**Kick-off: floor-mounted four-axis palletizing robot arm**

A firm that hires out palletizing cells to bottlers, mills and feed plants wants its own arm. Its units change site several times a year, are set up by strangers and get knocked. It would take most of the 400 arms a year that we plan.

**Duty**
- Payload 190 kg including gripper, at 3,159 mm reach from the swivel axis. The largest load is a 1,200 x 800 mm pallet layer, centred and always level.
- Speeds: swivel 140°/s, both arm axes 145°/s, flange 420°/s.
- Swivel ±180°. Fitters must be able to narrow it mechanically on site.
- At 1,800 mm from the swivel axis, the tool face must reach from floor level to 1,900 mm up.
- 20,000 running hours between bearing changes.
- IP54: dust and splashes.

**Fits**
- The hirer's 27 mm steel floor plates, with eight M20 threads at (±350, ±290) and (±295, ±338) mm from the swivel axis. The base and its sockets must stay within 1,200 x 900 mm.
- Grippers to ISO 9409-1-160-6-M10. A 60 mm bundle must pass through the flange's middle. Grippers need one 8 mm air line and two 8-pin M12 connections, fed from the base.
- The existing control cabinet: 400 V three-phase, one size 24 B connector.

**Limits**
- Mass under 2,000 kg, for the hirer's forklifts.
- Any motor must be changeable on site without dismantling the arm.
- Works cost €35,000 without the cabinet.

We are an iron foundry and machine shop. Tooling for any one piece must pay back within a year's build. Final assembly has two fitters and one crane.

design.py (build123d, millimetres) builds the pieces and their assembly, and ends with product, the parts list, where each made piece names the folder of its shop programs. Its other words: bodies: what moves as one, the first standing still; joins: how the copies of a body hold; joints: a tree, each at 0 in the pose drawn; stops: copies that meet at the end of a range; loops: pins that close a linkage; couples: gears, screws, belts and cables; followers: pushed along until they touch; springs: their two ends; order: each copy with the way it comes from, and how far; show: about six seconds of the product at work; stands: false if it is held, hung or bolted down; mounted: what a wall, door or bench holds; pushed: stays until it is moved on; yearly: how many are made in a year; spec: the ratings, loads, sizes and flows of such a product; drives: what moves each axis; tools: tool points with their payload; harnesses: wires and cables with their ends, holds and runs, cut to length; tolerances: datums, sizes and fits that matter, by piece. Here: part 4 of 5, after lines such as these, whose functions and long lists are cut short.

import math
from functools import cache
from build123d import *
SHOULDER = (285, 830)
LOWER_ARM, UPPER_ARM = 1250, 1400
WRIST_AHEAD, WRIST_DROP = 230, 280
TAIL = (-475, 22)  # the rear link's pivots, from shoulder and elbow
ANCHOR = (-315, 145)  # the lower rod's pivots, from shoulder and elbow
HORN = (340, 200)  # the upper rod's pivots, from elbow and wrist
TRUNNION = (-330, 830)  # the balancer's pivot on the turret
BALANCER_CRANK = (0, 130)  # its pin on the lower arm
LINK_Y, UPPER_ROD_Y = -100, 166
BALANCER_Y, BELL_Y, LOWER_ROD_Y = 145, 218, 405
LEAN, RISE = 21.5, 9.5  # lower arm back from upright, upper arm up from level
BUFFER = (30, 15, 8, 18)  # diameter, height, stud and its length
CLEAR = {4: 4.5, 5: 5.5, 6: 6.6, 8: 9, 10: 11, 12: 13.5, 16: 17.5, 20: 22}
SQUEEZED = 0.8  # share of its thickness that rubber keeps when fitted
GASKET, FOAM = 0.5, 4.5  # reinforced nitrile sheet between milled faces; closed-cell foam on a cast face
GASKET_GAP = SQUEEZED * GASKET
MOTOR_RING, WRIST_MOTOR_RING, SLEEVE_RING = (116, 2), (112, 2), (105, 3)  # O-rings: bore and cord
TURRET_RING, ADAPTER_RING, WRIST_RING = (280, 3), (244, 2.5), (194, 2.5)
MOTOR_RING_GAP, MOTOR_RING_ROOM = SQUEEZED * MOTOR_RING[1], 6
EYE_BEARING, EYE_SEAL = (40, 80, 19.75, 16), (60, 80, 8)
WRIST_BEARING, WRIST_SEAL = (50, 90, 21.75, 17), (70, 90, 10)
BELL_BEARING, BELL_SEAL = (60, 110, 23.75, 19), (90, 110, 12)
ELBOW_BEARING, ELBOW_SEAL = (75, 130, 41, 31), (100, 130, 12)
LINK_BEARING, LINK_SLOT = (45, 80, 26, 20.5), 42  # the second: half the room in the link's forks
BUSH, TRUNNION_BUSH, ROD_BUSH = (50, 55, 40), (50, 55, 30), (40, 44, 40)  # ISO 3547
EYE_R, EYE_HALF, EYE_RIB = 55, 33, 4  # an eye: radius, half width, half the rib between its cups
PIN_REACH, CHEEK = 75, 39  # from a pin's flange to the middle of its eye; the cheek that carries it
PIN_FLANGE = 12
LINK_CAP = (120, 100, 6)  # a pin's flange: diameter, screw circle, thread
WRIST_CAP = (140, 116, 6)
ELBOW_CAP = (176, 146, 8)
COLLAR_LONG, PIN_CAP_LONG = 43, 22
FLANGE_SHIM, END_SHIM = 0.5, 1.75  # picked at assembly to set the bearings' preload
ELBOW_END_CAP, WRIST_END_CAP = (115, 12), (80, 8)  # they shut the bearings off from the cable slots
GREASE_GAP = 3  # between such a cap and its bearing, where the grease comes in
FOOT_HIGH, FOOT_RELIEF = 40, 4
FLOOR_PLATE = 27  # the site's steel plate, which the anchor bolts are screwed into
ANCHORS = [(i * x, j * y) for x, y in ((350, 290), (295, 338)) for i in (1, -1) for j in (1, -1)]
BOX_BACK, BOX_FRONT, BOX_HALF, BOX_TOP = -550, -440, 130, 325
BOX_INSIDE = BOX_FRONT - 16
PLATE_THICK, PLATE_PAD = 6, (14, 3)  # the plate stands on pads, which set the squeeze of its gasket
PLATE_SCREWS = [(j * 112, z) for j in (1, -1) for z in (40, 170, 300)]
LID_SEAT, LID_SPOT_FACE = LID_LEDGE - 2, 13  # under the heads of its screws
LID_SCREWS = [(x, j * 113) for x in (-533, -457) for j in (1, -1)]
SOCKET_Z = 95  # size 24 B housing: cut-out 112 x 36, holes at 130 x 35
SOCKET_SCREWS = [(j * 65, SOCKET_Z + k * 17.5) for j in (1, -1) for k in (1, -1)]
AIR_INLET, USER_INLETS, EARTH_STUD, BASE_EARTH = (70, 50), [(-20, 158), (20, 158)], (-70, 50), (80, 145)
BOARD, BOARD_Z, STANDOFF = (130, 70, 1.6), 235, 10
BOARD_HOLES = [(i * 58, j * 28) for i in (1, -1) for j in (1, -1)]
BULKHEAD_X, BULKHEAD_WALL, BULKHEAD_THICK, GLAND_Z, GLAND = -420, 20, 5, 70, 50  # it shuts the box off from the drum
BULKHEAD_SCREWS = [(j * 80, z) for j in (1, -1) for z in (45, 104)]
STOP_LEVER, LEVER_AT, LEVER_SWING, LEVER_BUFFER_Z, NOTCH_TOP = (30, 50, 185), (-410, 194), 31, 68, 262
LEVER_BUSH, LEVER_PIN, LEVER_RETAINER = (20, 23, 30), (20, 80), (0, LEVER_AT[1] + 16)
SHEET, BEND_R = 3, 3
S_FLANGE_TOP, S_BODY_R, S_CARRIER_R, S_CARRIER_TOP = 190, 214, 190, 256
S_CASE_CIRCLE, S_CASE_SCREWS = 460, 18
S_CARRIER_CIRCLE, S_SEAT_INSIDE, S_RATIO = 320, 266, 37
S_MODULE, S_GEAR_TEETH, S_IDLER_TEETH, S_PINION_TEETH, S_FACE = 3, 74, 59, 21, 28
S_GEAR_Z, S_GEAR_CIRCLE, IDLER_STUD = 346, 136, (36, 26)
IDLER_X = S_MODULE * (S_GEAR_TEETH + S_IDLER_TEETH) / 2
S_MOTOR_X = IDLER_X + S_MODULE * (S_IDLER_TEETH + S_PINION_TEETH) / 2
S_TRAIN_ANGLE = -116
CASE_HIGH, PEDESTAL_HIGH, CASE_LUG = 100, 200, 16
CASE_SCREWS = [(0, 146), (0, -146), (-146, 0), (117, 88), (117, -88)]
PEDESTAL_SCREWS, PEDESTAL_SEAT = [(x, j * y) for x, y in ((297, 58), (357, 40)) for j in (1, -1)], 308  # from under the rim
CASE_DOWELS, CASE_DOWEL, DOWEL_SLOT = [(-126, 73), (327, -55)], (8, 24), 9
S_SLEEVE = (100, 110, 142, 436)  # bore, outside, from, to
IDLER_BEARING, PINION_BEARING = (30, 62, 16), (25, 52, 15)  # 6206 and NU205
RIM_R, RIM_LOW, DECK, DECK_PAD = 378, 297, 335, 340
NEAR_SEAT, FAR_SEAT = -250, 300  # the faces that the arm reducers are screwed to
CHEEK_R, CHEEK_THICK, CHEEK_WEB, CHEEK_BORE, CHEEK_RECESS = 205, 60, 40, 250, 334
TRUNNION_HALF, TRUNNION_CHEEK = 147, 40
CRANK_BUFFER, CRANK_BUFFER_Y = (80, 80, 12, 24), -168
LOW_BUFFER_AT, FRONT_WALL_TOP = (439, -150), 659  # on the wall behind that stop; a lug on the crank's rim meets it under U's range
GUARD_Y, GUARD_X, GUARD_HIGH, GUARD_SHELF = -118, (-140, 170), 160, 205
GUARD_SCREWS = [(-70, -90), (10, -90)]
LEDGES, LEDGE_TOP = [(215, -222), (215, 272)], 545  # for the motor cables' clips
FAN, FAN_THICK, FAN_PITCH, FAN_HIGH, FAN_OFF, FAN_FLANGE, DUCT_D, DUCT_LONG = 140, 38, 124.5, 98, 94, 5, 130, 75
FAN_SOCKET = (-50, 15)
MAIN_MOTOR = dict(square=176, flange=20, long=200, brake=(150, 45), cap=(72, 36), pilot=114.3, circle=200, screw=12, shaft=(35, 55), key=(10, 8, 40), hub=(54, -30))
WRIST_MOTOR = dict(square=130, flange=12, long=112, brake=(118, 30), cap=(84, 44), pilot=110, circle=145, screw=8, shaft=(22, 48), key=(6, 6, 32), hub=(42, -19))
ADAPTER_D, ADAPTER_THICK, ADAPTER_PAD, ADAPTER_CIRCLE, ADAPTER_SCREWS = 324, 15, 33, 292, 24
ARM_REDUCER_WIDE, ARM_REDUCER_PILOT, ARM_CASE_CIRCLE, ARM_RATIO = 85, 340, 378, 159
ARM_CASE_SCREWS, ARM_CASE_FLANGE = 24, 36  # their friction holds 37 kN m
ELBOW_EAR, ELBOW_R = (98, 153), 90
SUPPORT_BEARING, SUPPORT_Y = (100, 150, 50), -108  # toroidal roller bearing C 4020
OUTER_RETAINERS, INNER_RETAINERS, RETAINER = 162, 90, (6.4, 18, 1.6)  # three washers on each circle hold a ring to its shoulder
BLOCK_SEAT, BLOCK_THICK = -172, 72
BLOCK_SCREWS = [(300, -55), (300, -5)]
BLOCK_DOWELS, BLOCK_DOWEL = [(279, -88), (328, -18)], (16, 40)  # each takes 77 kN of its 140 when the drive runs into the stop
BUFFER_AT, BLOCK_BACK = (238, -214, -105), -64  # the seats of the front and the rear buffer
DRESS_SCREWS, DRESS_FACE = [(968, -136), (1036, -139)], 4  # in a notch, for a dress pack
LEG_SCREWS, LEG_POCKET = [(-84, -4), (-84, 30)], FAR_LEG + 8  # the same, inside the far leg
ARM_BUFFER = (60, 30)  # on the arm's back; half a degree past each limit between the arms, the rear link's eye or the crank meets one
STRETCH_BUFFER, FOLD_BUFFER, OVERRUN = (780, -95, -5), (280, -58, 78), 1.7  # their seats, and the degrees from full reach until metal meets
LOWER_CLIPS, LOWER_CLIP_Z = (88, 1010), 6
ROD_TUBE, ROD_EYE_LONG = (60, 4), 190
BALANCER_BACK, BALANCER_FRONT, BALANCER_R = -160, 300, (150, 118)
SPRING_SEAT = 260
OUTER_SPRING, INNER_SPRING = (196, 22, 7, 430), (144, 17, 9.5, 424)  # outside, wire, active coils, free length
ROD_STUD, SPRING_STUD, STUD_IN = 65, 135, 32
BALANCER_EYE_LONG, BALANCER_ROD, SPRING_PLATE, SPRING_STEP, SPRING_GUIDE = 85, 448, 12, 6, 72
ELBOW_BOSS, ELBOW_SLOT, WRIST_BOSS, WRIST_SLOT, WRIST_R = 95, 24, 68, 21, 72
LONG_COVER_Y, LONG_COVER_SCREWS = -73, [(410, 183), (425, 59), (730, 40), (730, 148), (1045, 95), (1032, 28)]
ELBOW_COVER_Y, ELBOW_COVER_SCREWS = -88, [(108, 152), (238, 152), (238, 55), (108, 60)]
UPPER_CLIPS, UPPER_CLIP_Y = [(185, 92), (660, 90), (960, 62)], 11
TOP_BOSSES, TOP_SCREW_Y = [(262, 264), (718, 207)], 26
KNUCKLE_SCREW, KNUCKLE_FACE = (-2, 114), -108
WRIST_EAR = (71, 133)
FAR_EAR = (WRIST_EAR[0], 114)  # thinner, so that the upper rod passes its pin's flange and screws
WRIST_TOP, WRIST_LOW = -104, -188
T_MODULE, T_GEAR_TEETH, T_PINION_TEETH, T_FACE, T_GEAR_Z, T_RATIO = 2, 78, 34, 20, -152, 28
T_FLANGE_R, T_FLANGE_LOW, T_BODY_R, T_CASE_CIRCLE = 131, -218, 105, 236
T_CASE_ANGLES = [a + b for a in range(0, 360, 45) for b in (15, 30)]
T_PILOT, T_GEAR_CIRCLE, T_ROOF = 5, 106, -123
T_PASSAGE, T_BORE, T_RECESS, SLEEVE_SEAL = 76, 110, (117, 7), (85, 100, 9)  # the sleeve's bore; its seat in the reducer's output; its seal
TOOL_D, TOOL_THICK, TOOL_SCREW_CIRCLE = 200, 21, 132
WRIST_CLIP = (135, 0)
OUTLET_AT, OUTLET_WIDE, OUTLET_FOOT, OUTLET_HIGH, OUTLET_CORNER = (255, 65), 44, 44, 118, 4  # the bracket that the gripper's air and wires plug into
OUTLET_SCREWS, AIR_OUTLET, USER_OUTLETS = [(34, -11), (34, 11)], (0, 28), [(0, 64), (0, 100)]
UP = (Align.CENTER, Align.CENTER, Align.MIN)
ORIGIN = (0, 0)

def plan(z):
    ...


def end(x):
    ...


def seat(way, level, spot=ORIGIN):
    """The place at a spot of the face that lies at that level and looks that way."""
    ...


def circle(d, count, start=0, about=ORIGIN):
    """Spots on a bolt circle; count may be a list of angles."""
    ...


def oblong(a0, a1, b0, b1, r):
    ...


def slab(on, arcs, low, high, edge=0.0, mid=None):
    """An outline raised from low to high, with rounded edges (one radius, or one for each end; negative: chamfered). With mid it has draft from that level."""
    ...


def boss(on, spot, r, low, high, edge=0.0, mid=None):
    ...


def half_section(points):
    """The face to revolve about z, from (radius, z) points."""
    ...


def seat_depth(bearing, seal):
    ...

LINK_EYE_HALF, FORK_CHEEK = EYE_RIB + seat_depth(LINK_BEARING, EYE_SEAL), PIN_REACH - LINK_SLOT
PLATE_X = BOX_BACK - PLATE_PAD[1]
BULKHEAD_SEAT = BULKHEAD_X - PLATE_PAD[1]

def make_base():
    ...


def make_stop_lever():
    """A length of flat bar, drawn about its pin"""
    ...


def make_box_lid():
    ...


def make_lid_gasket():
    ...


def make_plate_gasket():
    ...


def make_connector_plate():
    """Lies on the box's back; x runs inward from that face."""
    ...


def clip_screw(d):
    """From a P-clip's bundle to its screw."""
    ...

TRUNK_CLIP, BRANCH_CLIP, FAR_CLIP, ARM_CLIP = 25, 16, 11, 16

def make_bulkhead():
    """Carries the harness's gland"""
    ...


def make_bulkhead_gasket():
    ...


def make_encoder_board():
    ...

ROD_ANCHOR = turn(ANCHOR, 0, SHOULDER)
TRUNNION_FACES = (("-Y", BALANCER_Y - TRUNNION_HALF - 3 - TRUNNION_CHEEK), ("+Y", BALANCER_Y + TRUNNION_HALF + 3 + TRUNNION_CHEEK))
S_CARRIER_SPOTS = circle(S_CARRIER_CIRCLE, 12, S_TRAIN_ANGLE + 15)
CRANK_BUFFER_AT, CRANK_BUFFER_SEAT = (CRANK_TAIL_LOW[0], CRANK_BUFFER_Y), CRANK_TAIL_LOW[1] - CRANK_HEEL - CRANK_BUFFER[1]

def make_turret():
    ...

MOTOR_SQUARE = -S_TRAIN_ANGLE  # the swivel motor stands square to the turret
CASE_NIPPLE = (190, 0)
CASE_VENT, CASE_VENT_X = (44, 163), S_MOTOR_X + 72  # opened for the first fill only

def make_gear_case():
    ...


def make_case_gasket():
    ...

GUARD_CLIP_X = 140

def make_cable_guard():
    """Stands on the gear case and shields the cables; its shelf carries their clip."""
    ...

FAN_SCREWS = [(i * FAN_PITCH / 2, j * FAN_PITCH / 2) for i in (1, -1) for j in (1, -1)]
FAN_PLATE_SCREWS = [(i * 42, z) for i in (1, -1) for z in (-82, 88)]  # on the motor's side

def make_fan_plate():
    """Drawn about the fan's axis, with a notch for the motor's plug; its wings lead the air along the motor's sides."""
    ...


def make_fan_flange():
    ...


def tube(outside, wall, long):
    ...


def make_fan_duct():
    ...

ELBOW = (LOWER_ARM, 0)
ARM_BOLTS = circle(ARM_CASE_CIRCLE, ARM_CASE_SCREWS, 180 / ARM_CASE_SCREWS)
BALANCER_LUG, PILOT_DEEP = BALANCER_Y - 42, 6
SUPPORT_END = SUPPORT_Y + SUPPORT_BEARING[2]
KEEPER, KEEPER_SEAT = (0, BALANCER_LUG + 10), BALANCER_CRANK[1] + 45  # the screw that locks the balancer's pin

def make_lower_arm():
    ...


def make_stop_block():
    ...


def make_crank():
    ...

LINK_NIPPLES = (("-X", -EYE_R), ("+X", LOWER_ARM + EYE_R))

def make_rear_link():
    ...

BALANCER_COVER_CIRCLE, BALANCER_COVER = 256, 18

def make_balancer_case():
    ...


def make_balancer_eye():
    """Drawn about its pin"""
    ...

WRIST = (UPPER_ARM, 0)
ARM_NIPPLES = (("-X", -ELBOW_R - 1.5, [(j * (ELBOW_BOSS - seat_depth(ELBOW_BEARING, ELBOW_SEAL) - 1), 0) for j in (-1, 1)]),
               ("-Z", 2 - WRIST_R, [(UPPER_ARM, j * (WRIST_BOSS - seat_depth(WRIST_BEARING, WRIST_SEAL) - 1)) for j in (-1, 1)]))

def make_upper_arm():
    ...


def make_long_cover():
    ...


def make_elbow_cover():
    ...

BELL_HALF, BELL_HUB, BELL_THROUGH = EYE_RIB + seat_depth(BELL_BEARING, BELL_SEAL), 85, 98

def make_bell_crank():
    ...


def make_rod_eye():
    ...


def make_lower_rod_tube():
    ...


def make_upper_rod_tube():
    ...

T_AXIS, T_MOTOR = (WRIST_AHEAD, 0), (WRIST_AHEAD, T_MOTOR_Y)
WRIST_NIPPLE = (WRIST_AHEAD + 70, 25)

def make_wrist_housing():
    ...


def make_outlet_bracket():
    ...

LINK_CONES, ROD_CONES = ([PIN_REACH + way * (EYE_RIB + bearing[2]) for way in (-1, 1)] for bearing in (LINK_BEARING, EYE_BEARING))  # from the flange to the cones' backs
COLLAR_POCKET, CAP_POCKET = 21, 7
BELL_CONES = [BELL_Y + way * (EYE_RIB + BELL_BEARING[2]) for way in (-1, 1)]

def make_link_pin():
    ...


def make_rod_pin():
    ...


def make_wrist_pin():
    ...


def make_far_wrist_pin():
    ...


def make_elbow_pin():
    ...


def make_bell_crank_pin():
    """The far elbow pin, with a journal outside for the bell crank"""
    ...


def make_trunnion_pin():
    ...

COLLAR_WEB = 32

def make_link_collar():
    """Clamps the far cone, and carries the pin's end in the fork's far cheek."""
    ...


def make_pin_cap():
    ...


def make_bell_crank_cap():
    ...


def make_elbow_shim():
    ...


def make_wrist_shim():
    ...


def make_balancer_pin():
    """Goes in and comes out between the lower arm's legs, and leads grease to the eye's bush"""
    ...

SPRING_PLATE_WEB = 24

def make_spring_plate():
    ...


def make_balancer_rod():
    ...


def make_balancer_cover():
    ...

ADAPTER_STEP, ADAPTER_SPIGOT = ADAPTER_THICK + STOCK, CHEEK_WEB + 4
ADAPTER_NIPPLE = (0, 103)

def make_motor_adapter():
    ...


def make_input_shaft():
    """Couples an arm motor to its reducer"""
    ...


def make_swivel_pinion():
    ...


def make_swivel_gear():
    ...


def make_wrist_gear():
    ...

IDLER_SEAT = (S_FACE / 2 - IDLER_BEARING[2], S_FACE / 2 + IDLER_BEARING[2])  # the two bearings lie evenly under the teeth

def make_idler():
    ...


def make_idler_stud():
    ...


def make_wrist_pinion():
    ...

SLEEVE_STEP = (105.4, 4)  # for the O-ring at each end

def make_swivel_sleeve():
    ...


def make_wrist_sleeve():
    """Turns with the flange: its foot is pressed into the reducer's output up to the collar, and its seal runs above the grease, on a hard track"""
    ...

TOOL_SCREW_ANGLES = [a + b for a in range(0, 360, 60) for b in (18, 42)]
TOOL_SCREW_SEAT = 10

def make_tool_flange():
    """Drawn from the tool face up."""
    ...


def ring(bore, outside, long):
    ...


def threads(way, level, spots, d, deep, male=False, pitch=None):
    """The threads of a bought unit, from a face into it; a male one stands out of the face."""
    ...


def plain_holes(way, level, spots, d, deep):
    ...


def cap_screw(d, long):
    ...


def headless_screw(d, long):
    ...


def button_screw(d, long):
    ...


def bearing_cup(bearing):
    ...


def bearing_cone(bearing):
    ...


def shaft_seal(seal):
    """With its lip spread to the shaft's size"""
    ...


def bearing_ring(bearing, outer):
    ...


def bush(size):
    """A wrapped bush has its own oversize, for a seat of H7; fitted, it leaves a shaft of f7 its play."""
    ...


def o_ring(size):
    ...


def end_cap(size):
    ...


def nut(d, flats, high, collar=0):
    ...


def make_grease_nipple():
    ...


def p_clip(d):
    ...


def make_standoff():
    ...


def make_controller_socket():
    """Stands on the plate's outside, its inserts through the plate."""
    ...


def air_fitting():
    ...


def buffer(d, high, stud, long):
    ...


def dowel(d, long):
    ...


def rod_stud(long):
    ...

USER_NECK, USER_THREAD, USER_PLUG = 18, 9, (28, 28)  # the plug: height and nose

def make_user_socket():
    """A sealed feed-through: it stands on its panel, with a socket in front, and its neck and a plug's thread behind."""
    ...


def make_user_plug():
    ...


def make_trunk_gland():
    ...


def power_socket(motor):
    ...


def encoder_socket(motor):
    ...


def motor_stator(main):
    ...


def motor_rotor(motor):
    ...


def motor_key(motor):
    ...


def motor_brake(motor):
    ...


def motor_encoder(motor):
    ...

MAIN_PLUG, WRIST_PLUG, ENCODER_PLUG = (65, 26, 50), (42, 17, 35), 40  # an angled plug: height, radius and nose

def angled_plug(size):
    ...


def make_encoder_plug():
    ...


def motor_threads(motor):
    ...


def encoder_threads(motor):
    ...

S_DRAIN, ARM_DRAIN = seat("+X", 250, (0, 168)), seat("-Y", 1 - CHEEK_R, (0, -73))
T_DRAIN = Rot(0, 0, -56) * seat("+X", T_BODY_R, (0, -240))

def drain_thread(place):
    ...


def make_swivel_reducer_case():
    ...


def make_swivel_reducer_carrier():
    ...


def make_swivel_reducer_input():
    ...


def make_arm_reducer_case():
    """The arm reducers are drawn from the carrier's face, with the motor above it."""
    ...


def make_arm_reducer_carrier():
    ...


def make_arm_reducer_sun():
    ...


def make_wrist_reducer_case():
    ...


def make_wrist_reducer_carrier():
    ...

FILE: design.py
def make_wrist_reducer_input():
    with BuildPart() as shaft:
        revolve(half_section([(47, -237.9), (59.48, -237.9), (59.48, -214.9), (64, -214.9), (64, -200.1), (59.48, -200.1),
                              (59.48, T_GEAR_Z + 2), (58.5, T_GEAR_Z + 3), (47, T_GEAR_Z + 3)]), Axis.Z)
        plain_holes("+Z", T_GEAR_Z + 3, circle(T_GEAR_CIRCLE, 6), 5, 12)
    return shaft.part


# ---------------------------------------------------------------- fan
def make_fan_frame():
    with BuildPart() as frame:
        add(slab(plan, oblong(-FAN / 2, FAN / 2, -FAN / 2, FAN / 2, 6), 0, FAN_THICK))
        plain_holes("+Z", FAN_THICK, [ORIGIN], FAN - 8, FAN_THICK)
        for angle in (45, 135):
            Box(FAN, 5, 4, rotation=(0, 0, angle), align=UP)
        Cylinder(28, 5, align=UP)
        Cylinder(20, 26, align=UP)
        add(boss(end, FAN_SOCKET, 4, FAN / 2 - 1, FAN / 2 + 8))
        plain_holes("+Z", FAN_THICK, FAN_SCREWS, CLEAR[4], FAN_THICK)
    return frame.part


def make_fan_rotor():
    with BuildPart() as rotor:
        revolve(half_section([(20.1, 6), (28, 6), (28, 34), (0, 34), (0, 26.1), (20.1, 26.1)]), Axis.Z)
        with Locations(plan(20)):
            with PolarLocations(43, 5):
                Box(38, 30, 1.5, rotation=(45, 0, 0))
    return rotor.part


def make_fan_guard():
    with BuildPart() as guard:
        with BuildSketch():
            RectangleRounded(FAN + 2, FAN + 2, 7)
            for r in range(64, 8, -6):
                Circle(r, mode=Mode.SUBTRACT)
                Circle(r - 3)
            for angle in (45, 135):
                Rectangle(FAN, 5, rotation=angle)
            with Locations(*FAN_SCREWS):
                Circle(CLEAR[4] / 2, mode=Mode.SUBTRACT)
        extrude(amount=2)
    return guard.part


def at_pivot(link, spot, y=0, angle=0):
    """The frame of a link that hangs on that pivot of another, and points so many degrees up from +x."""
    return Pos((link * Pos(spot[0], y, spot[1])).position) * Rot(0, -angle, 0)


def seats(link, way, level, spots):
    return [link * seat(way, level, spot) for spot in spots]


def up(z):
    return Pos(0, 0, z)


def point(place, *local):
    return (place * Pos(*local)).position if local else place.position


def heading(place, *local):
    return point(place, *(local or (0, 0, 1))) - place.position


HOME, FLIP, ALONG_X = Location(), Rot(180, 0, 0), Rot(0, 90, 0)
SOLE = up(FLOOR_PLATE)  # base and turret are drawn from here
LOWER = at_pivot(SOLE, SHOULDER, angle=90 + LEAN)
CRANK = at_pivot(SOLE, SHOULDER, angle=RISE)
UPPER = at_pivot(LOWER, ELBOW, angle=RISE)
LINK = at_pivot(CRANK, TAIL, LINK_Y, 90 + LEAN)
BELL, HAND = at_pivot(LOWER, ELBOW), at_pivot(UPPER, WRIST)
LOWER_ROD = at_pivot(SOLE, ROD_ANCHOR, LOWER_ROD_Y, 90 + LEAN)
UPPER_ROD = at_pivot(BELL, HORN, UPPER_ROD_Y, RISE)
ROD_EYES = [rod * end_ for rod, long in ((LOWER_ROD, LOWER_ARM), (UPPER_ROD, UPPER_ARM)) for end_ in (HOME, Pos(long, 0, 0) * Rot(0, 0, 180))]

BALANCER_SPAN = at_pivot(LOWER, BALANCER_CRANK).position - at_pivot(SOLE, TRUNNION).position
BALANCER = at_pivot(SOLE, TRUNNION, BALANCER_Y, math.degrees(math.atan2(BALANCER_SPAN.Z, BALANCER_SPAN.X)))
BARREL = BALANCER * ALONG_X
ROD_END = BALANCER_SPAN.length - BALANCER_EYE_LONG
PISTON = ROD_END - BALANCER_ROD - SPRING_GUIDE
OUTER_FITTED = round(SPRING_SEAT - PISTON, 2)
INNER_FITTED = round(OUTER_FITTED - SPRING_STEP, 2)


def make_outer_spring():
    return tube(*OUTER_SPRING[:2], OUTER_FITTED)


def make_inner_spring():
    return tube(*INNER_SPRING[:2], INNER_FITTED)


PLATE = SOLE * Pos(PLATE_X, 0, 0)
LEVER = SOLE * Pos(LEVER_AT[0], 0, LEVER_AT[1]) * Rot(-LEVER_SWING, 0, 0)
BUFFERS = [LOWER * seat("-Z", BUFFER_AT[2], BUFFER_AT[:2]), LOWER * seat("+Z", BLOCK_BACK, BUFFER_AT[:2]),
           LEVER * seat("+Y", STOP_LEVER[1] / 2, (0, LEVER_BUFFER_Z)), LEVER * seat("-Y", -STOP_LEVER[1] / 2, (0, LEVER_BUFFER_Z)),
           SOLE * seat("+Z", FRONT_WALL_TOP, LOW_BUFFER_AT)]
BULKHEAD = SOLE * seat("+X", BULKHEAD_SEAT)
TRUNK_GLAND = BULKHEAD * Pos(0, GLAND_Z)
OUTLET = HAND * seat("+Z", WRIST_TOP - 1, OUTLET_AT)
INLETS, OUTLETS = seats(PLATE, "-X", -PLATE_THICK, [AIR_INLET, *USER_INLETS]), seats(OUTLET, "+X", SHEET, [AIR_OUTLET, *USER_OUTLETS])
AIR_FITTINGS, USER_SOCKETS = [INLETS[0], OUTLETS[0]], INLETS[1:] + OUTLETS[1:]
USER_PLUGS = [socket * up(-USER_NECK) * FLIP * Rot(0, 0, angle) for socket, angle in zip(USER_SOCKETS, (90, 90, 145, 135))]
FITTING_NUTS = [place * up(-thick) * FLIP for places, thick in ((INLETS, PLATE_THICK), (OUTLETS, SHEET)) for place in places]
BALANCER_PIN = LOWER * seat("+Y", BALANCER_LUG, BALANCER_CRANK)
EARTH_POINTS = [PLATE * seat("+X", 1.6, EARTH_STUD), SOLE * seat("-X", BOX_INSIDE - 1.6, BASE_EARTH)]
TRAIN = SOLE * Rot(0, 0, S_TRAIN_ANGLE)
CASE = TRAIN * up(DECK_PAD)
STUD = CASE * Pos(IDLER_X, 0)
IDLER = STUD * up(S_GEAR_Z - DECK_PAD)
IDLER_BEARINGS = [IDLER * up(IDLER_SEAT[0] + k * IDLER_BEARING[2]) for k in (0, 1)]
PINION_FOOT = CASE * Pos(S_MOTOR_X, 0, -PINION_BEARING[2])
GUARD = SOLE * up(DECK_PAD + CASE_HIGH)
REDUCERS = [SOLE * seat("+Y", FAR_SEAT, SHOULDER) * Rot(0, 0, 180), SOLE * seat("-Y", NEAR_SEAT, SHOULDER)]  # L, U
REDUCER_CASES = [LOWER * seat("+Y", FAR_SEAT), CRANK * seat("-Y", NEAR_SEAT)]
ADAPTERS = [place * up(CHEEK_WEB) for place in REDUCERS]
ROTORS = [CASE * Pos(S_MOTOR_X, 0, PEDESTAL_HIGH)] + [place * up(ADAPTER_PAD) for place in ADAPTERS]  # S, L, U
MOTORS = [place * Rot(0, 0, angle) for place, angle in zip(ROTORS, (MOTOR_SQUARE + 180, -90, 180))]
FAN_PLATE = MOTORS[0] * seat("+Y", FAN_OFF, (0, FAN_HIGH)) * Rot(0, 0, 180)
FAN_FRAME = FAN_PLATE * up(SHEET + DUCT_LONG + FAN_FLANGE)
SPINDLE = HAND * Pos(*T_AXIS)
T_GEAR = SPINDLE * Rot(0, 0, -90)
T_STATOR = HAND * seat("+Z", WRIST_TOP, T_MOTOR) * Rot(0, 0, -90)
T_ROTOR = T_STATOR * Rot(0, 0, 180 / T_PINION_TEETH)
HUB_SCREWS = [rotor * seat(way, motor["shaft"][0] / 2 + key * motor["key"][1] + 6, (0, motor["hub"][1]))
              for rotor, motor in zip([*ROTORS, T_ROTOR], [MAIN_MOTOR] * 3 + [WRIST_MOTOR]) for way, key in (("+X", 0.4), ("+Y", 0))]
POWER_PLUGS = [motor * seat(*power_socket(MAIN_MOTOR)) * Rot(0, 0, angle) for motor, angle in zip(MOTORS, (180, 90, 90))]
POWER_PLUGS.append(T_STATOR * seat(*power_socket(WRIST_MOTOR)) * Rot(0, 0, 180))
ENCODER_PLUGS = [motor * seat(*encoder_socket(MAIN_MOTOR)) for motor in MOTORS] + [T_STATOR * seat(*encoder_socket(WRIST_MOTOR))]

LINK_PINS = [link * seat("-Y", LINK_Y - PIN_REACH, TAIL) for link in (CRANK, UPPER)]
ROD_PINS = [SOLE * seat("+Y", LOWER_ROD_Y + PIN_REACH, ROD_ANCHOR), BELL * seat("-Y", LOWER_ROD_Y - PIN_REACH, ANCHOR),
            BELL * seat("+Y", UPPER_ROD_Y + PIN_REACH, HORN), HAND * seat("-Y", UPPER_ROD_Y - PIN_REACH, HORN)]
EYES = LINK_PINS + ROD_PINS
PIN_ENDS = [pin * up(-cones[1]) * FLIP for pins, cones in ((LINK_PINS, LINK_CONES), (ROD_PINS, ROD_CONES)) for pin in pins] + [LOWER * seat("+Y", BELL_CONES[1], ELBOW)]
END_SHIMS = [place * up((COLLAR_POCKET if k < 2 else CAP_POCKET) - END_SHIM) for k, place in enumerate(PIN_ENDS)]
LINK_FACES, EYE_FACES = ([pin * up(-PIN_REACH) * flip * up(half) for pin in pins for flip in (HOME, FLIP)] for pins, half in ((LINK_PINS, LINK_EYE_HALF), (ROD_PINS, EYE_HALF)))
TRUNNION_PINS = [SOLE * seat(way, level, TRUNNION) for way, level in TRUNNION_FACES]


def both_sides(link, half, spot=ORIGIN):
    return [link * seat("-Y", -half, spot), link * seat("+Y", half, spot)]


ELBOW_PINS, ELBOW_FACES = both_sides(LOWER, ELBOW_EAR[1], ELBOW), both_sides(UPPER, ELBOW_BOSS)
BELL_FACES = both_sides(BELL * Pos(0, BELL_Y), BELL_HALF)
WRIST_PINS, WRIST_FACES = [HAND * seat("-Y", -WRIST_EAR[1]), HAND * seat("+Y", FAR_EAR[1])], both_sides(UPPER, WRIST_BOSS, WRIST)
ELBOW_SHIMS, WRIST_SHIMS = ([pin * Rot(0, 0, angle) * up(-FLANGE_SHIM) for angle in (0, 180)] for pin in (ELBOW_PINS[0], WRIST_PINS[1]))


def flange_screws(pins, cap):
    return [place for pin in pins for place in seats(pin, "+Z", PIN_FLANGE, circle(cap[1], 6, 30))]


QUARTER = Rot(0, 0, 90)
TRUNK_CLIPS = [GUARD * Pos(GUARD_CLIP_X, 0, GUARD_SHELF) * Rot(0, 0, -90)]
BRANCH_CLIPS, FAR_CLIPS = ([SOLE * seat("+Z", LEDGE_TOP, spot)] for spot in LEDGES)
ARM_CLIPS = [LOWER * seat("-Z", LOWER_CLIP_Z, (x, 0)) * Rot(0, 0, -90) for x in LOWER_CLIPS]
ARM_CLIPS += [UPPER * seat("-Y", UPPER_CLIP_Y, spot) * QUARTER for spot in UPPER_CLIPS]
ARM_CLIPS += [HAND * seat("+Z", WRIST_TOP - 1, WRIST_CLIP) * QUARTER]
CLIP_SCREWS = [clip * Pos(clip_screw(d), 0, 2.2) for clips, d in ((TRUNK_CLIPS, TRUNK_CLIP), (ARM_CLIPS, ARM_CLIP), (BRANCH_CLIPS, BRANCH_CLIP), (FAR_CLIPS, FAR_CLIP)) for clip in clips]
NIPPLES = [CASE * seat("+Z", CASE_HIGH, CASE_NIPPLE), *[place * seat("+Z", ADAPTER_STEP, ADAPTER_NIPPLE) for place in ADAPTERS],
           *[eye * up(EYE_R) for eye in ROD_EYES], HAND * seat("+Z", WRIST_TOP - 1, WRIST_NIPPLE), *[LINK * seat(*face) for face in LINK_NIPPLES],
           *[place for face in ARM_NIPPLES for place in seats(UPPER, *face)], BELL * seat("-Z", -BELL_HUB, (0, BELL_Y)), BALANCER_PIN * FLIP]
GREASE_PLUGS = [SOLE * S_DRAIN, *[place * ARM_DRAIN for place in REDUCER_CASES], SPINDLE * T_DRAIN, CASE * seat("+X", CASE_VENT_X, CASE_VENT)]
TURRET_SEATS, SEAL_WASHER = seats(SOLE, "+Z", DECK_PAD - 22, S_CARRIER_SPOTS), (16.7, 24, 1.5)
WET_SEATS = [TURRET_SEATS[0], TURRET_SEATS[-1]]  # these two lie in the gear case's grease
LID = SOLE * up(BOX_TOP + GASKET_GAP)
RETAINERS = [*seats(LOWER, "-Y", SUPPORT_Y, circle(OUTER_RETAINERS, 3, 60)), *seats(CRANK, "+Y", SUPPORT_END, circle(INNER_RETAINERS, 3, 60)),
             SOLE * seat("-X", BOX_INSIDE, LEVER_RETAINER)]
DRESS_POINTS = [*seats(LOWER, "+Z", DRESS_FACE, DRESS_SCREWS), *seats(LOWER, "-Y", LEG_POCKET, LEG_SCREWS), UPPER * seat("-Y", KNUCKLE_FACE, KNUCKLE_SCREW),
                *[UPPER * seat("+Z", top, (x, j * TOP_SCREW_Y)) for x, top in TOP_BOSSES for j in (-1, 1)]]

# Screws by use: thread and length. All are of class 12.9, and go in with a locking compound that also seals the thread.
SCREWS = {"Anchor bolt": (20, 70), "Swivel case screw": (16, 60), "Turret screw": (16, 90), "Swivel gear screw": (8, 40), "Idler screw": (12, 20),
          "Gear case screw": (10, 35), "Motor screw": (12, 40), "Adapter screw": (12, 75), "Arm screw": (12, 55), "Stop block screw": (16, 70),
          "Guard screw": (8, 16), "Fan screw": (4, 45), "Fan plate screw": (6, 12), "Pin screw": (6, 25), "Elbow pin screw": (8, 25),
          "Pin end screw": (12, 35), "Balancer cover screw": (10, 35), "Keeper screw": (8, 30), "Pedestal screw": (10, 50), "Wrist case screw": (8, 45),
          "Wrist gear screw": (5, 25), "Wrist motor screw": (8, 25), "Tool flange screw": (8, 25), "Plate screw": (6, 16), "Lid screw": (6, 25),
          "Socket screw": (4, 10), "Board screw": (4, 8), "Outlet screw": (6, 12), "Dress screw": (8, 12), "Earth screw": (6, 8), "Clip screw": (6, 12)}


def screws(name, places):
    return [place * cap_screw(*SCREWS[name]) for place in places]


def copies(part, places, shift=HOME):
    return [place * shift * part for place in places]


if __name__ == "__main__":
    eye_seat, link_seat, bell_seat, elbow_seat, wrist_seat = (up(-seat_depth(*pair)) for pair in (
        (EYE_BEARING, EYE_SEAL), (LINK_BEARING, EYE_SEAL), (BELL_BEARING, BELL_SEAL), (ELBOW_BEARING, ELBOW_SEAL), (WRIST_BEARING, WRIST_SEAL)))
    support, in_joint = LOWER * seat("+Y", SUPPORT_Y), up((GASKET_GAP - GASKET) / 2)
    assembly = Compound(children=[
        SOLE * make_base(),  # Base-1
        *copies(ring(21, 37, 3), seats(SOLE, "+Z", FOOT_HIGH, ANCHORS)),  # Anchor washer
        *screws("Anchor bolt", seats(SOLE, "+Z", FOOT_HIGH + 3, ANCHORS)),  # Anchor bolt
        SOLE * up(BOX_TOP) * in_joint * make_lid_gasket(),  # Lid gasket-1
        LID * make_box_lid(),  # Box lid-1
        *screws("Lid screw", seats(LID, "+Z", LID_SEAT, LID_SCREWS)),  # Lid screw
        PLATE * seat("+X", (PLATE_PAD[1] - FOAM) / 2) * make_plate_gasket(),  # Plate gasket-1
        PLATE * make_connector_plate(),  # Connector plate-1
        *screws("Plate screw", seats(PLATE, "-X", -PLATE_THICK, PLATE_SCREWS) + seats(BULKHEAD, "-Z", -BULKHEAD_THICK, BULKHEAD_SCREWS)),  # Plate screw
        PLATE * seat("-X", -PLATE_THICK, (0, SOCKET_Z)) * make_controller_socket(),  # Controller socket-1
        *screws("Socket screw", seats(PLATE, "-X", -PLATE_THICK - 4, SOCKET_SCREWS)),  # Socket screw
        AIR_FITTINGS[0] * air_fitting(),  # Air inlet-1
        AIR_FITTINGS[1] * air_fitting(),  # Air outlet-1
        *copies(make_user_socket(), USER_SOCKETS),  # User socket
        *copies(make_user_plug(), USER_PLUGS),  # User plug
        *copies(nut(16, 24, 8), FITTING_NUTS),  # Inlet nut
        *copies(ring(6.4, 11, 1.6), EARTH_POINTS, up(-1.6)),  # Earth washer
        *screws("Earth screw", EARTH_POINTS),  # Earth screw
        BULKHEAD * up((PLATE_PAD[1] - FOAM) / 2) * make_bulkhead_gasket(),  # Bulkhead gasket-1
        BULKHEAD * up(-BULKHEAD_THICK) * make_bulkhead(),  # Bulkhead-1
        TRUNK_GLAND * make_trunk_gland(),  # Trunk gland-1
        TRUNK_GLAND * up(-BULKHEAD_THICK) * FLIP * nut(GLAND, 57, 5),  # Gland nut-1
        *copies(make_standoff(), seats(PLATE * up(BOARD_Z), "+X", 0, BOARD_HOLES)),  # Standoff
        PLATE * seat("+X", STANDOFF, (0, BOARD_Z)) * make_encoder_board(),  # Encoder board-1
        *screws("Board screw", seats(PLATE * up(BOARD_Z), "+X", STANDOFF + BOARD[2], BOARD_HOLES)),  # Board screw

        SOLE * make_swivel_reducer_case(),  # Swivel reducer case-1
        SOLE * make_swivel_reducer_carrier(),  # Swivel reducer carrier-1
        TRAIN * make_swivel_reducer_input(),  # Swivel reducer input-1
        *screws("Swivel case screw", seats(SOLE, "+Z", S_FLANGE_TOP, circle(S_CASE_CIRCLE, S_CASE_SCREWS, 10))),  # Swivel case screw
        SOLE * make_turret(),  # Turret-1
        SOLE * up(S_CARRIER_TOP - SQUEEZED * TURRET_RING[1] / 2) * o_ring(TURRET_RING),  # Turret O-ring-1
        *copies(ring(*SEAL_WASHER), WET_SEATS),  # Seal washer
        *screws("Turret screw", [place * up(SEAL_WASHER[2]) for place in WET_SEATS] + TURRET_SEATS[1:-1]),  # Turret screw
        SOLE * up(S_SLEEVE[2]) * make_swivel_sleeve(),  # Swivel sleeve-1
        *copies(o_ring(SLEEVE_RING), [SOLE * up(S_SLEEVE[2] + SLEEVE_STEP[1] / 2), SOLE * up(S_SLEEVE[3] - SLEEVE_STEP[1] / 2)]),  # Sleeve O-ring
        TRAIN * up(S_GEAR_Z) * make_swivel_gear(),  # Swivel gear-1
        *screws("Swivel gear screw", seats(TRAIN, "+Z", S_GEAR_Z + S_FACE, circle(S_GEAR_CIRCLE, 6))),  # Swivel gear screw
        STUD * make_idler_stud(),  # Idler stud-1
        IDLER * make_idler(),  # Idler-1
        *copies(bearing_ring(IDLER_BEARING, True), IDLER_BEARINGS),  # Gear bearing outer
        *copies(bearing_ring(IDLER_BEARING, False), IDLER_BEARINGS),  # Gear bearing inner
        IDLER * up(IDLER_SEAT[1]) * ring(13, 37, 3),  # Idler washer-1
        *screws("Idler screw", [IDLER * up(IDLER_SEAT[1] + 3)]),  # Idler screw
        PINION_FOOT * bearing_ring(PINION_BEARING, True),  # Pinion bearing outer-1
        PINION_FOOT * bearing_ring(PINION_BEARING, False),  # Pinion bearing inner-1
        CASE * in_joint * make_case_gasket(),  # Case gasket-1
        CASE * make_gear_case(),  # Gear case-1
        *copies(dowel(*CASE_DOWEL), seats(CASE, "+Z", -CASE_DOWEL[1] / 2, CASE_DOWELS)),  # Dowel
        *screws("Gear case screw", seats(CASE, "+Z", CASE_LUG, CASE_SCREWS)),  # Gear case screw
        *screws("Pedestal screw", seats(TRAIN, "-Z", PEDESTAL_SEAT, PEDESTAL_SCREWS)),  # Pedestal screw
        ROTORS[0] * make_swivel_pinion(),  # Swivel pinion-1
        GUARD * make_cable_guard(),  # Cable guard-1
        *screws("Guard screw", seats(GUARD, "+Z", SHEET, GUARD_SCREWS)),  # Guard screw

        *copies(o_ring(MOTOR_RING), ROTORS, up(-MOTOR_RING_GAP / 2)),  # Motor O-ring
        *copies(motor_stator(True), MOTORS),  # Main motor stator
        *copies(motor_rotor(MAIN_MOTOR), ROTORS),  # Main motor rotor
        *copies(motor_brake(MAIN_MOTOR), MOTORS),  # Main motor brake
        *copies(motor_encoder(MAIN_MOTOR), MOTORS),  # Main motor encoder
        *copies(motor_key(MAIN_MOTOR), ROTORS),  # Main motor key
        *screws("Motor screw", [place for motor in MOTORS for place in seats(motor, "+Z", MAIN_MOTOR["flange"], circle(MAIN_MOTOR["circle"], 4, 45))]),  # Motor screw
        POWER_PLUGS[0] * angled_plug(MAIN_PLUG),  # Swivel power plug-1
        *copies(angled_plug(MAIN_PLUG), POWER_PLUGS[1:3]),  # Arm power plug
        POWER_PLUGS[3] * angled_plug(WRIST_PLUG),  # Wrist power plug-1
        *copies(make_encoder_plug(), ENCODER_PLUGS),  # Encoder plug
        FAN_PLATE * make_fan_plate(),  # Fan plate-1
        *screws("Fan plate screw", seats(FAN_PLATE, "+Z", SHEET, FAN_PLATE_SCREWS)),  # Fan plate screw
        FAN_PLATE * up(SHEET) * make_fan_duct(),  # Fan duct-1
        FAN_FRAME * up(-FAN_FLANGE) * make_fan_flange(),  # Fan flange-1
        FAN_FRAME * make_fan_frame(),  # Fan frame-1
        FAN_FRAME * make_fan_rotor(),  # Fan rotor-1
        FAN_FRAME * up(FAN_THICK) * make_fan_guard(),  # Fan guard-1
        *screws("Fan screw", seats(FAN_FRAME, "+Z", FAN_THICK + 2, FAN_SCREWS)),  # Fan screw

        *copies(make_arm_reducer_case(), REDUCER_CASES),  # Arm reducer case
        *copies(make_arm_reducer_carrier(), REDUCERS),  # Arm reducer carrier
        *copies(make_arm_reducer_sun(), REDUCERS),  # Arm reducer sun
        *copies(make_input_shaft(), ROTORS[1:]),  # Input shaft
        *copies(o_ring(ADAPTER_RING), ADAPTERS, up(-ADAPTER_SPIGOT - SQUEEZED * ADAPTER_RING[1] / 2)),  # Adapter O-ring
        *copies(make_motor_adapter(), ADAPTERS),  # Motor adapter
        *screws("Adapter screw", [place for adapter in ADAPTERS for place in seats(adapter, "+Z", ADAPTER_THICK, circle(ADAPTER_CIRCLE, ADAPTER_SCREWS))]),  # Adapter screw
        LOWER * make_lower_arm(),  # Lower arm-1
        CRANK * make_crank(),  # Crank-1
        *screws("Arm screw", [place for case in REDUCER_CASES for place in seats(case, "+Z", ARM_CASE_FLANGE - ARM_REDUCER_WIDE, ARM_BOLTS)]),  # Arm screw
        support * bearing_ring(SUPPORT_BEARING, True),  # Support bearing outer-1

        support * bearing_ring(SUPPORT_BEARING, False),  # Support bearing inner-1
        *copies(ring(*RETAINER), RETAINERS),  # Retainer washer
        *copies(button_screw(6, 12), RETAINERS, up(RETAINER[2])),  # Retainer screw
        LOWER * make_stop_block(),  # Stop block-1
        *screws("Stop block screw", seats(LOWER, "-Y", BLOCK_SEAT - 48, BLOCK_SCREWS)),  # Stop block screw
        *copies(buffer(*BUFFER), BUFFERS),  # Buffer
        SOLE * seat("+Z", CRANK_BUFFER_SEAT, CRANK_BUFFER_AT) * buffer(*CRANK_BUFFER),  # Crank buffer-1
        LEVER * make_stop_lever(),  # Stop lever-1
        LEVER * seat("+X", -LEVER_BUSH[2] / 2) * bush(LEVER_BUSH),  # Lever bush-1
        SOLE * seat("+X", BOX_INSIDE, (0, LEVER_AT[1])) * dowel(*LEVER_PIN),  # Lever pin-1
        *copies(dowel(*BLOCK_DOWEL), seats(LOWER, "+Y", BLOCK_SEAT - BLOCK_DOWEL[1] / 2, BLOCK_DOWELS)),  # Block dowel
        *copies(buffer(*ARM_BUFFER, 10, 15), [LOWER * Pos(*spot) for spot in (STRETCH_BUFFER, FOLD_BUFFER)]),  # Arm buffer
        *screws("Dress screw", DRESS_POINTS),  # Dress screw

        BALANCER * make_balancer_case(),  # Balancer case-1
        BALANCER * seat("-X", BALANCER_BACK) * make_balancer_cover(),  # Balancer cover-1
        *screws("Balancer cover screw", seats(BALANCER, "-X", BALANCER_BACK - BALANCER_COVER, circle(BALANCER_COVER_CIRCLE, 8, 22.5))),  # Balancer cover screw
        BARREL * up(SPRING_SEAT) * bush(ROD_BUSH),  # Rod bush-1
        *copies(bush(TRUNNION_BUSH), both_sides(BALANCER, TRUNNION_HALF - TRUNNION_BUSH[2])),  # Trunnion bush
        *copies(make_trunnion_pin(), TRUNNION_PINS),  # Trunnion pin
        BARREL * up(ROD_END - BALANCER_ROD) * make_balancer_rod(),  # Balancer rod-1
        BARREL * up(PISTON) * make_spring_plate(),  # Spring plate-1
        BARREL * up(ROD_END - BALANCER_ROD + STUD_IN) * rod_stud(SPRING_STUD),  # Spring stud-1
        *copies(nut(20, 30, 18), [BARREL * up(PISTON + SPRING_GUIDE - SPRING_PLATE_WEB - z) for z in (0, 18)], FLIP),  # Spring nut
        BARREL * up(PISTON) * make_outer_spring(),  # Outer spring-1
        BARREL * up(PISTON + SPRING_STEP) * make_inner_spring(),  # Inner spring-1
        BARREL * up(ROD_END + STUD_IN) * rod_stud(ROD_STUD),  # Rod stud-1
        BALANCER * Pos(BALANCER_SPAN.length, 0) * make_balancer_eye(),  # Balancer eye-1
        BALANCER * seat("+Y", -BUSH[2] / 2, (BALANCER_SPAN.length, 0)) * bush(BUSH),  # Eye bush-1
        BALANCER_PIN * make_balancer_pin(),  # Balancer pin-1
        *screws("Keeper screw", seats(LOWER, "+Z", KEEPER_SEAT, [KEEPER])),  # Keeper screw

        UPPER * make_upper_arm(),  # Upper arm-1
        UPPER * seat("-Y", LONG_COVER_Y) * make_long_cover(),  # Long cover-1
        UPPER * seat("-Y", ELBOW_COVER_Y) * make_elbow_cover(),  # Elbow cover-1
        *copies(button_screw(6, 12), seats(UPPER, "-Y", LONG_COVER_Y - SHEET, LONG_COVER_SCREWS) + seats(UPPER, "-Y", ELBOW_COVER_Y - SHEET, ELBOW_COVER_SCREWS)),  # Cover screw
        *copies(bearing_cup(ELBOW_BEARING), ELBOW_FACES, elbow_seat),  # Elbow bearing cup
        *copies(bearing_cone(ELBOW_BEARING), ELBOW_FACES, elbow_seat),  # Elbow bearing cone
        *copies(shaft_seal(ELBOW_SEAL), ELBOW_FACES, up(-ELBOW_SEAL[2])),  # Elbow seal
        *copies(end_cap(ELBOW_END_CAP), ELBOW_FACES[:2], elbow_seat * up(-ELBOW_END_CAP[1] - GREASE_GAP)),  # Elbow end cap
        *copies(make_elbow_shim(), ELBOW_SHIMS),  # Elbow shim
        ELBOW_PINS[0] * make_elbow_pin(),  # Elbow pin-1
        ELBOW_PINS[1] * make_bell_crank_pin(),  # Bell crank pin-1
        *screws("Elbow pin screw", flange_screws(ELBOW_PINS, ELBOW_CAP)),  # Elbow pin screw
        LINK * make_rear_link(),  # Rear link-1
        *copies(bearing_cup(LINK_BEARING), LINK_FACES, link_seat),  # Link bearing cup
        *copies(bearing_cone(LINK_BEARING), LINK_FACES, link_seat),  # Link bearing cone
        *copies(shaft_seal(EYE_SEAL), LINK_FACES, up(-EYE_SEAL[2])),  # Link seal
        BELL * make_bell_crank(),  # Bell crank-1
        *copies(bearing_cup(BELL_BEARING), BELL_FACES, bell_seat),  # Bell bearing cup
        *copies(bearing_cone(BELL_BEARING), BELL_FACES, bell_seat),  # Bell bearing cone
        *copies(shaft_seal(BELL_SEAL), BELL_FACES, up(-BELL_SEAL[2])),  # Bell seal
        *copies(make_rod_eye(), ROD_EYES),  # Rod eye
        LOWER_ROD * ALONG_X * up(ROD_EYE_LONG) * make_lower_rod_tube(),  # Lower rod tube-1
        UPPER_ROD * ALONG_X * up(ROD_EYE_LONG) * make_upper_rod_tube(),  # Upper rod tube-1
        *copies(bearing_cup(EYE_BEARING), EYE_FACES, eye_seat),  # Eye bearing cup
        *copies(bearing_cone(EYE_BEARING), EYE_FACES, eye_seat),  # Eye bearing cone
        *copies(shaft_seal(EYE_SEAL), EYE_FACES, up(-EYE_SEAL[2])),  # Eye seal
        *copies(make_link_pin(), LINK_PINS),  # Link pin
        *copies(make_rod_pin(), ROD_PINS),  # Rod pin
        *copies(make_link_collar(), PIN_ENDS[:2]),  # Link collar
        *copies(make_pin_cap(), PIN_ENDS[2:6]),  # Pin cap
        PIN_ENDS[6] * make_bell_crank_cap(),  # Bell crank cap-1
        *copies(ring(25, 35, END_SHIM), END_SHIMS),  # End shim
        *screws("Pin end screw", [place * up(COLLAR_WEB) for place in PIN_ENDS[:2]] + [place * up(PIN_CAP_LONG) for place in PIN_ENDS[2:]]),  # Pin end screw
        *screws("Pin screw", flange_screws(LINK_PINS + ROD_PINS + TRUNNION_PINS, LINK_CAP) + flange_screws(WRIST_PINS, WRIST_CAP)),  # Pin screw

        HAND * make_wrist_housing(),  # Wrist housing-1
        *copies(bearing_cup(WRIST_BEARING), WRIST_FACES, wrist_seat),  # Wrist bearing cup
        *copies(bearing_cone(WRIST_BEARING), WRIST_FACES, wrist_seat),  # Wrist bearing cone
        *copies(shaft_seal(WRIST_SEAL), WRIST_FACES, up(-WRIST_SEAL[2])),  # Wrist seal
        *copies(end_cap(WRIST_END_CAP), WRIST_FACES, wrist_seat * up(-WRIST_END_CAP[1] - GREASE_GAP)),  # Wrist end cap
        *copies(make_wrist_shim(), WRIST_SHIMS),  # Wrist shim
        WRIST_PINS[0] * make_wrist_pin(),  # Wrist pin-1
        WRIST_PINS[1] * make_far_wrist_pin(),  # Far wrist pin-1
        SPINDLE * up(WRIST_LOW + T_PILOT + SQUEEZED * WRIST_RING[1] / 2) * o_ring(WRIST_RING),  # Wrist O-ring-1
        SPINDLE * make_wrist_reducer_case(),  # Wrist reducer case-1
        SPINDLE * make_wrist_reducer_carrier(),  # Wrist reducer carrier-1
        T_GEAR * make_wrist_reducer_input(),  # Wrist reducer input-1
        *screws("Wrist case screw", seats(SPINDLE, "-Z", T_FLANGE_LOW, circle(T_CASE_CIRCLE, T_CASE_ANGLES))),  # Wrist case screw
        T_GEAR * up(T_GEAR_Z) * make_wrist_gear(),  # Wrist gear-1
        *screws("Wrist gear screw", seats(T_GEAR, "+Z", T_GEAR_Z + T_FACE, circle(T_GEAR_CIRCLE, 6))),  # Wrist gear screw
        SPINDLE * make_wrist_sleeve(),  # Wrist sleeve-1
        SPINDLE * up(T_ROOF + SLEEVE_SEAL[2]) * FLIP * shaft_seal(SLEEVE_SEAL),  # Sleeve seal-1
        OUTLET * make_outlet_bracket(),  # Outlet bracket-1
        *screws("Outlet screw", seats(OUTLET, "+Z", SHEET, OUTLET_SCREWS)),  # Outlet screw
        SPINDLE * up(-WRIST_DROP) * make_tool_flange(),  # Tool flange-1
        *screws("Tool flange screw", seats(SPINDLE, "-Z", TOOL_SCREW_SEAT - WRIST_DROP, circle(TOOL_SCREW_CIRCLE, TOOL_SCREW_ANGLES))),  # Tool flange screw
        T_STATOR * up(-MOTOR_RING_GAP / 2) * o_ring(WRIST_MOTOR_RING),  # Wrist motor O-ring-1
        T_STATOR * motor_stator(False),  # Wrist motor stator-1
        T_ROTOR * motor_rotor(WRIST_MOTOR),  # Wrist motor rotor-1
        T_STATOR * motor_brake(WRIST_MOTOR),  # Wrist motor brake-1
        T_STATOR * motor_encoder(WRIST_MOTOR),  # Wrist motor encoder-1
        T_ROTOR * motor_key(WRIST_MOTOR),  # Wrist motor key-1
        T_ROTOR * make_wrist_pinion(),  # Wrist pinion-1
        *screws("Wrist motor screw", seats(T_STATOR, "+Z", WRIST_MOTOR["flange"], circle(WRIST_MOTOR["circle"], 4, 45))),  # Wrist motor screw

        *copies(headless_screw(6, 6), HUB_SCREWS),  # Hub screw
        *copies(p_clip(TRUNK_CLIP), TRUNK_CLIPS),  # Trunk clip
        *copies(p_clip(ARM_CLIP), ARM_CLIPS),  # Arm clip
        *copies(p_clip(BRANCH_CLIP), BRANCH_CLIPS),  # Branch clip
        *copies(p_clip(FAR_CLIP), FAR_CLIPS),  # Far clip
        *screws("Clip screw", CLIP_SCREWS),  # Clip screw
        *copies(nut(6, 10, 5.2, 7), CLIP_SCREWS[:1], up(-2.2 - SHEET) * FLIP),  # Clip nut
        *copies(make_grease_nipple(), NIPPLES),  # Grease nipple
        *copies(headless_screw(8, 8), GREASE_PLUGS),  # Grease plug
    ])


# ================================================================ product
def some(name, *numbers):
    return [f"{name}-{n}" for n in numbers]


def run(name, count, batch=0):
    """A batch of so many copies in a row."""
    return some(name, *range(batch * count + 1, (batch + 1) * count + 1))


def first(*names):
    return [f"{name}-1" for name in names]


def put(names, place=HOME, travel=150):
    """A step of assembly: the copies come in along that place's z."""
    return {"put": [names] if isinstance(names, str) else names, "from": heading(place), "travel": travel}


def in_turn(place, travel, *steps):
    return [put(names, place, travel) for names in steps]


def group(name, start, *steps):
    return {"group": name, "steps": [{"put": [start] if isinstance(start, str) else start}, *steps]}


BLUE, BLACK = "#0878d2 paint", "black paint"
# Upper arm and wrist housing are A356-T6, with a proof stress of 165 MPa; the grade is listed without its temper
IRON, DUCTILE, ALUMINIUM, C45, GEAR_STEEL, MILD = "cast iron", "ductile iron", "aluminium A356", "steel C45", "alloy steel 42CrMo4", "mild steel S235"
MADE = [(IRON, BLUE, ["Base", "Gear case", "Motor adapter"]),
        (DUCTILE, BLUE, ["Turret", "Lower arm", "Crank", "Rear link", "Bell crank", "Stop block", "Balancer case", "Balancer eye"]),
        (ALUMINIUM, BLUE, ["Upper arm", "Wrist housing", "Box lid"]),
        ("cast steel", BLUE, ["Rod eye"]),
        (C45, BLUE, ["Link pin", "Rod pin", "Wrist pin", "Far wrist pin", "Elbow pin", "Bell crank pin", "Trunnion pin", "Link collar", "Pin cap", "Bell crank cap", "Balancer cover", "Stop lever"]),
        (C45, "steel", ["Balancer pin", "Spring plate", "Idler stud"]),
        (C45, "brass", ["Tool flange"]),
        (C45, "blackened steel", ["Wrist sleeve"]),
        (GEAR_STEEL, "steel", ["Swivel pinion", "Swivel gear", "Idler", "Input shaft", "Wrist gear", "Wrist pinion"]),
        ("hardened shaft steel", "chrome", ["Balancer rod"]),
        ("spring steel", BLACK, ["Outer spring", "Inner spring"]),
        (MILD, BLUE, ["Connector plate", "Long cover", "Elbow cover", "Lower rod tube", "Upper rod tube"]),
        (MILD, BLACK, ["Bulkhead", "Outlet bracket", "Cable guard", "Fan plate", "Fan duct", "Fan flange"]),
        ("stainless steel 304", "stainless steel", ["Swivel sleeve", "Elbow shim", "Wrist shim"]),
        ("rubber NBR", "black rubber", ["Case gasket", "Lid gasket"]),
        ("foam", "black rubber", ["Plate gasket", "Bulkhead gasket"]),
        ("FR4", "green plastic", ["Encoder board"])]
PAINTED_SCREWS = ("Swivel case screw", "Adapter screw", "Arm screw", "Pin screw", "Elbow pin screw", "Pin end screw", "Wrist case screw", "Lid screw",
                  "Stop block screw", "Balancer cover screw", "Gear case screw", "Plate screw")
MAIN_SERVO = "AC servo motor 400 V 5.5 kW, 35 N m at 22 A, wound for 4000 rpm, 176 mm flange, with shaft seal, 24 V brake of 72 N m and absolute encoder"
WRIST_SERVO = "AC servo motor 400 V 1.3 kW, 8.3 N m, up to 4500 rpm, 130 mm flange, with shaft seal, 24 V brake of 19 N m and absolute encoder"
SWIVEL_REDUCER = f"hollow cycloidal reducer, 4900 N m, {S_RATIO}:1, with main bearings, seals and grease outlet"
ARM_REDUCER = f"cycloidal reducer, 4900 N m, {ARM_RATIO}:1, with main bearings, seals and grease outlet"
WRIST_REDUCER = f"hollow cycloidal reducer, 490 N m, {T_RATIO}:1, with main bearings, seals and grease outlet"
AXIAL_FAN = "axial fan 140 x 140 x 38, 24 V 8 W"


def bought(name, grams, finish="steel", material="steel", **more):
    return {"bought": name, "grams": grams, "finish": finish, "material": material, **more}


def taper_bearing(name, number, size, cup, cone):
    label = f"taper roller bearing {number}, {size[0]} x {size[1]} x {size[2]}"
    return {f"{name} bearing {part}": bought(label, grams, "ground steel", "bearing steel 100Cr6") for part, grams in (("cup", cup), ("cone", cone))}


def lip_seal(size, grams):
    return bought("rotary shaft seal {} x {} x {}, type A, nbr".format(*size), grams, "black rubber", "rubber")


def plug(name, grams, finish, d, deep):
    return bought(name, grams, finish, "zinc", threads=threads("-Z", 0, [ORIGIN], d, deep, pitch=1))


PIECES = {
    **{name: {"folder": name.lower().replace(" ", "_"), "material": material, "finish": finish} for material, finish, names in MADE for name in names},
    **{name: {"bought": f"ISO4762 M{d}x{long}", "finish": BLUE if name in PAINTED_SCREWS else "zinc steel" if "otor" in name or name.startswith(("Fan", "Dress")) else "blackened steel"}
       for name, (d, long) in SCREWS.items()},
    "Cover screw": {"bought": "ISO7380 M6x12", "finish": BLUE},
    "Retainer screw": {"bought": "ISO7380 M6x12", "finish": "blackened steel"},
    "Retainer washer": bought("large washer ISO7093 M6, 18 x 1.6", 3, "zinc steel"),
    "Anchor washer": {"bought": "ISO7089 M20", "finish": "blackened steel"},
    "Earth washer": bought("serrated lock washer DIN6798 A 6.4", 1, "zinc steel"),
    "Hub screw": {"bought": "ISO4026 M6x6"},
    "Clip nut": {"bought": "ISO7040 M6"},
    "Inlet nut": {"bought": "ISO4035 M16x1.5"},
    "End shim": bought("shim rings DIN 988, 25 x 35, stacked to size", 6),
    "Seal washer": bought("bonded seal M16, 16.7 x 24 x 1.5, nitrile", 2, "zinc steel"),
    "Grease plug": bought("taper screw plug DIN906 M8x1, steel, hexagon socket 4", 2.5, "blackened steel", threads=threads("-Z", 0, [ORIGIN], 8, 8, True, 1)),
    **{f"{name} O-ring": {"bought": "ORING {}x{}".format(*size)} for name, size in (
        ("Turret", TURRET_RING), ("Sleeve", SLEEVE_RING), ("Motor", MOTOR_RING), ("Adapter", ADAPTER_RING), ("Wrist", WRIST_RING), ("Wrist motor", WRIST_MOTOR_RING))},
    **{f"{name} end cap": bought("rubber-coated bore end cap {} x {}, nbr".format(*size), grams, "black rubber", "rubber")
       for name, size, grams in (("Elbow", ELBOW_END_CAP, 85), ("Wrist", WRIST_END_CAP, 50))},
    "Idler washer": bought("large washer ISO7093 M12, 37 x 3", 22, "zinc steel"),
    "Dowel": {"bought": "ISO2338 8x24"},
    "Block dowel": bought("hardened dowel pin ISO8734 {} x {}".format(*BLOCK_DOWEL), 62, "ground steel"),
    "Rod stud": {"bought": f"ROD M20x{ROD_STUD}"},
    "Spring stud": {"bought": f"ROD M20x{SPRING_STUD}"},
    "Spring nut": {"bought": "ISO4032 M20"},
    "Standoff": bought("male-female hexagon standoff M4 x 10 + 6", 3, "brass", "brass", threads=threads("-Z", 0, [ORIGIN], 4, PLATE_THICK, True) + threads("+Z", STANDOFF, [ORIGIN], 4, 8)),
    **{f"Gear bearing {part}": bought("ball bearing 6206, 30 x 62 x 16", grams) for part, grams in (("outer", 135), ("inner", 65))},
    "Pinion bearing outer": bought("cylindrical roller bearing NU205, 25 x 52 x 15, outer ring with rollers", 100),
    "Pinion bearing inner": bought("cylindrical roller bearing NU205, 25 x 52 x 15, loose inner ring", 35),
    **{f"Support bearing {part}": bought("sealed toroidal roller bearing C4020, 100 x 150 x 50, clearance C4", grams) for part, grams in (("outer", 2000), ("inner", 1000))},
    **taper_bearing("Eye", 30208, EYE_BEARING, 139, 281),
    **taper_bearing("Wrist", 30210, WRIST_BEARING, 170, 370),
    **taper_bearing("Link", 33109, LINK_BEARING, 170, 370),
    **taper_bearing("Bell", 30212, BELL_BEARING, 290, 600),
    **taper_bearing("Elbow", 33215, ELBOW_BEARING, 680, 1520),
    "Link seal": lip_seal(EYE_SEAL, 39),
    "Eye seal": lip_seal(EYE_SEAL, 39),
    "Wrist seal": lip_seal(WRIST_SEAL, 55),
    "Bell seal": lip_seal(BELL_SEAL, 82),
    "Elbow seal": lip_seal(ELBOW_SEAL, 135),
    "Sleeve seal": lip_seal(SLEEVE_SEAL, 45),
    **{name: bought("wrapped composite bush {} x {} x {}".format(*size), grams, "bronze", "bronze")
       for name, size, grams in (("Trunnion bush", TRUNNION_BUSH, 95), ("Rod bush", ROD_BUSH, 80), ("Lever bush", LEVER_BUSH, 23))},
    "Eye bush": bought("wrapped bronze bush {} x {} x {}, with grease pockets and wiper lips".format(*BUSH), 125, "bronze", "bronze"),
    "Main motor stator": bought(MAIN_SERVO, 14500, BLACK, threads=motor_threads(MAIN_MOTOR)),
    "Main motor rotor": bought(MAIN_SERVO, 7000),
    "Main motor brake": bought(MAIN_SERVO, 3500, BLACK),
    "Main motor encoder": bought(MAIN_SERVO, 300, BLACK, threads=encoder_threads(MAIN_MOTOR)),
    "Main motor key": bought("parallel key DIN6885 A 10 x 8 x 40", 24),
    "Wrist motor stator": bought(WRIST_SERVO, 4800, BLACK, threads=motor_threads(WRIST_MOTOR)),
    "Wrist motor rotor": bought(WRIST_SERVO, 2200),
    "Wrist motor brake": bought(WRIST_SERVO, 1400, BLACK),
    "Wrist motor encoder": bought(WRIST_SERVO, 300, BLACK, threads=encoder_threads(WRIST_MOTOR)),
    "Wrist motor key": bought("parallel key DIN6885 A 6 x 6 x 32", 9),
    "Swivel reducer case": bought(SWIVEL_REDUCER, 32000, BLUE, threads=drain_thread(S_DRAIN)),
    "Swivel reducer carrier": bought(SWIVEL_REDUCER, 78000, threads=threads("+Z", S_CARRIER_TOP, S_CARRIER_SPOTS, 16, 34)),
    "Swivel reducer input": bought(SWIVEL_REDUCER, 10000, threads=threads("+Z", S_GEAR_Z + 3, circle(S_GEAR_CIRCLE, 6), 8, 20)),
    "Arm reducer case": bought(ARM_REDUCER, 27000, BLUE, threads=drain_thread(ARM_DRAIN)),
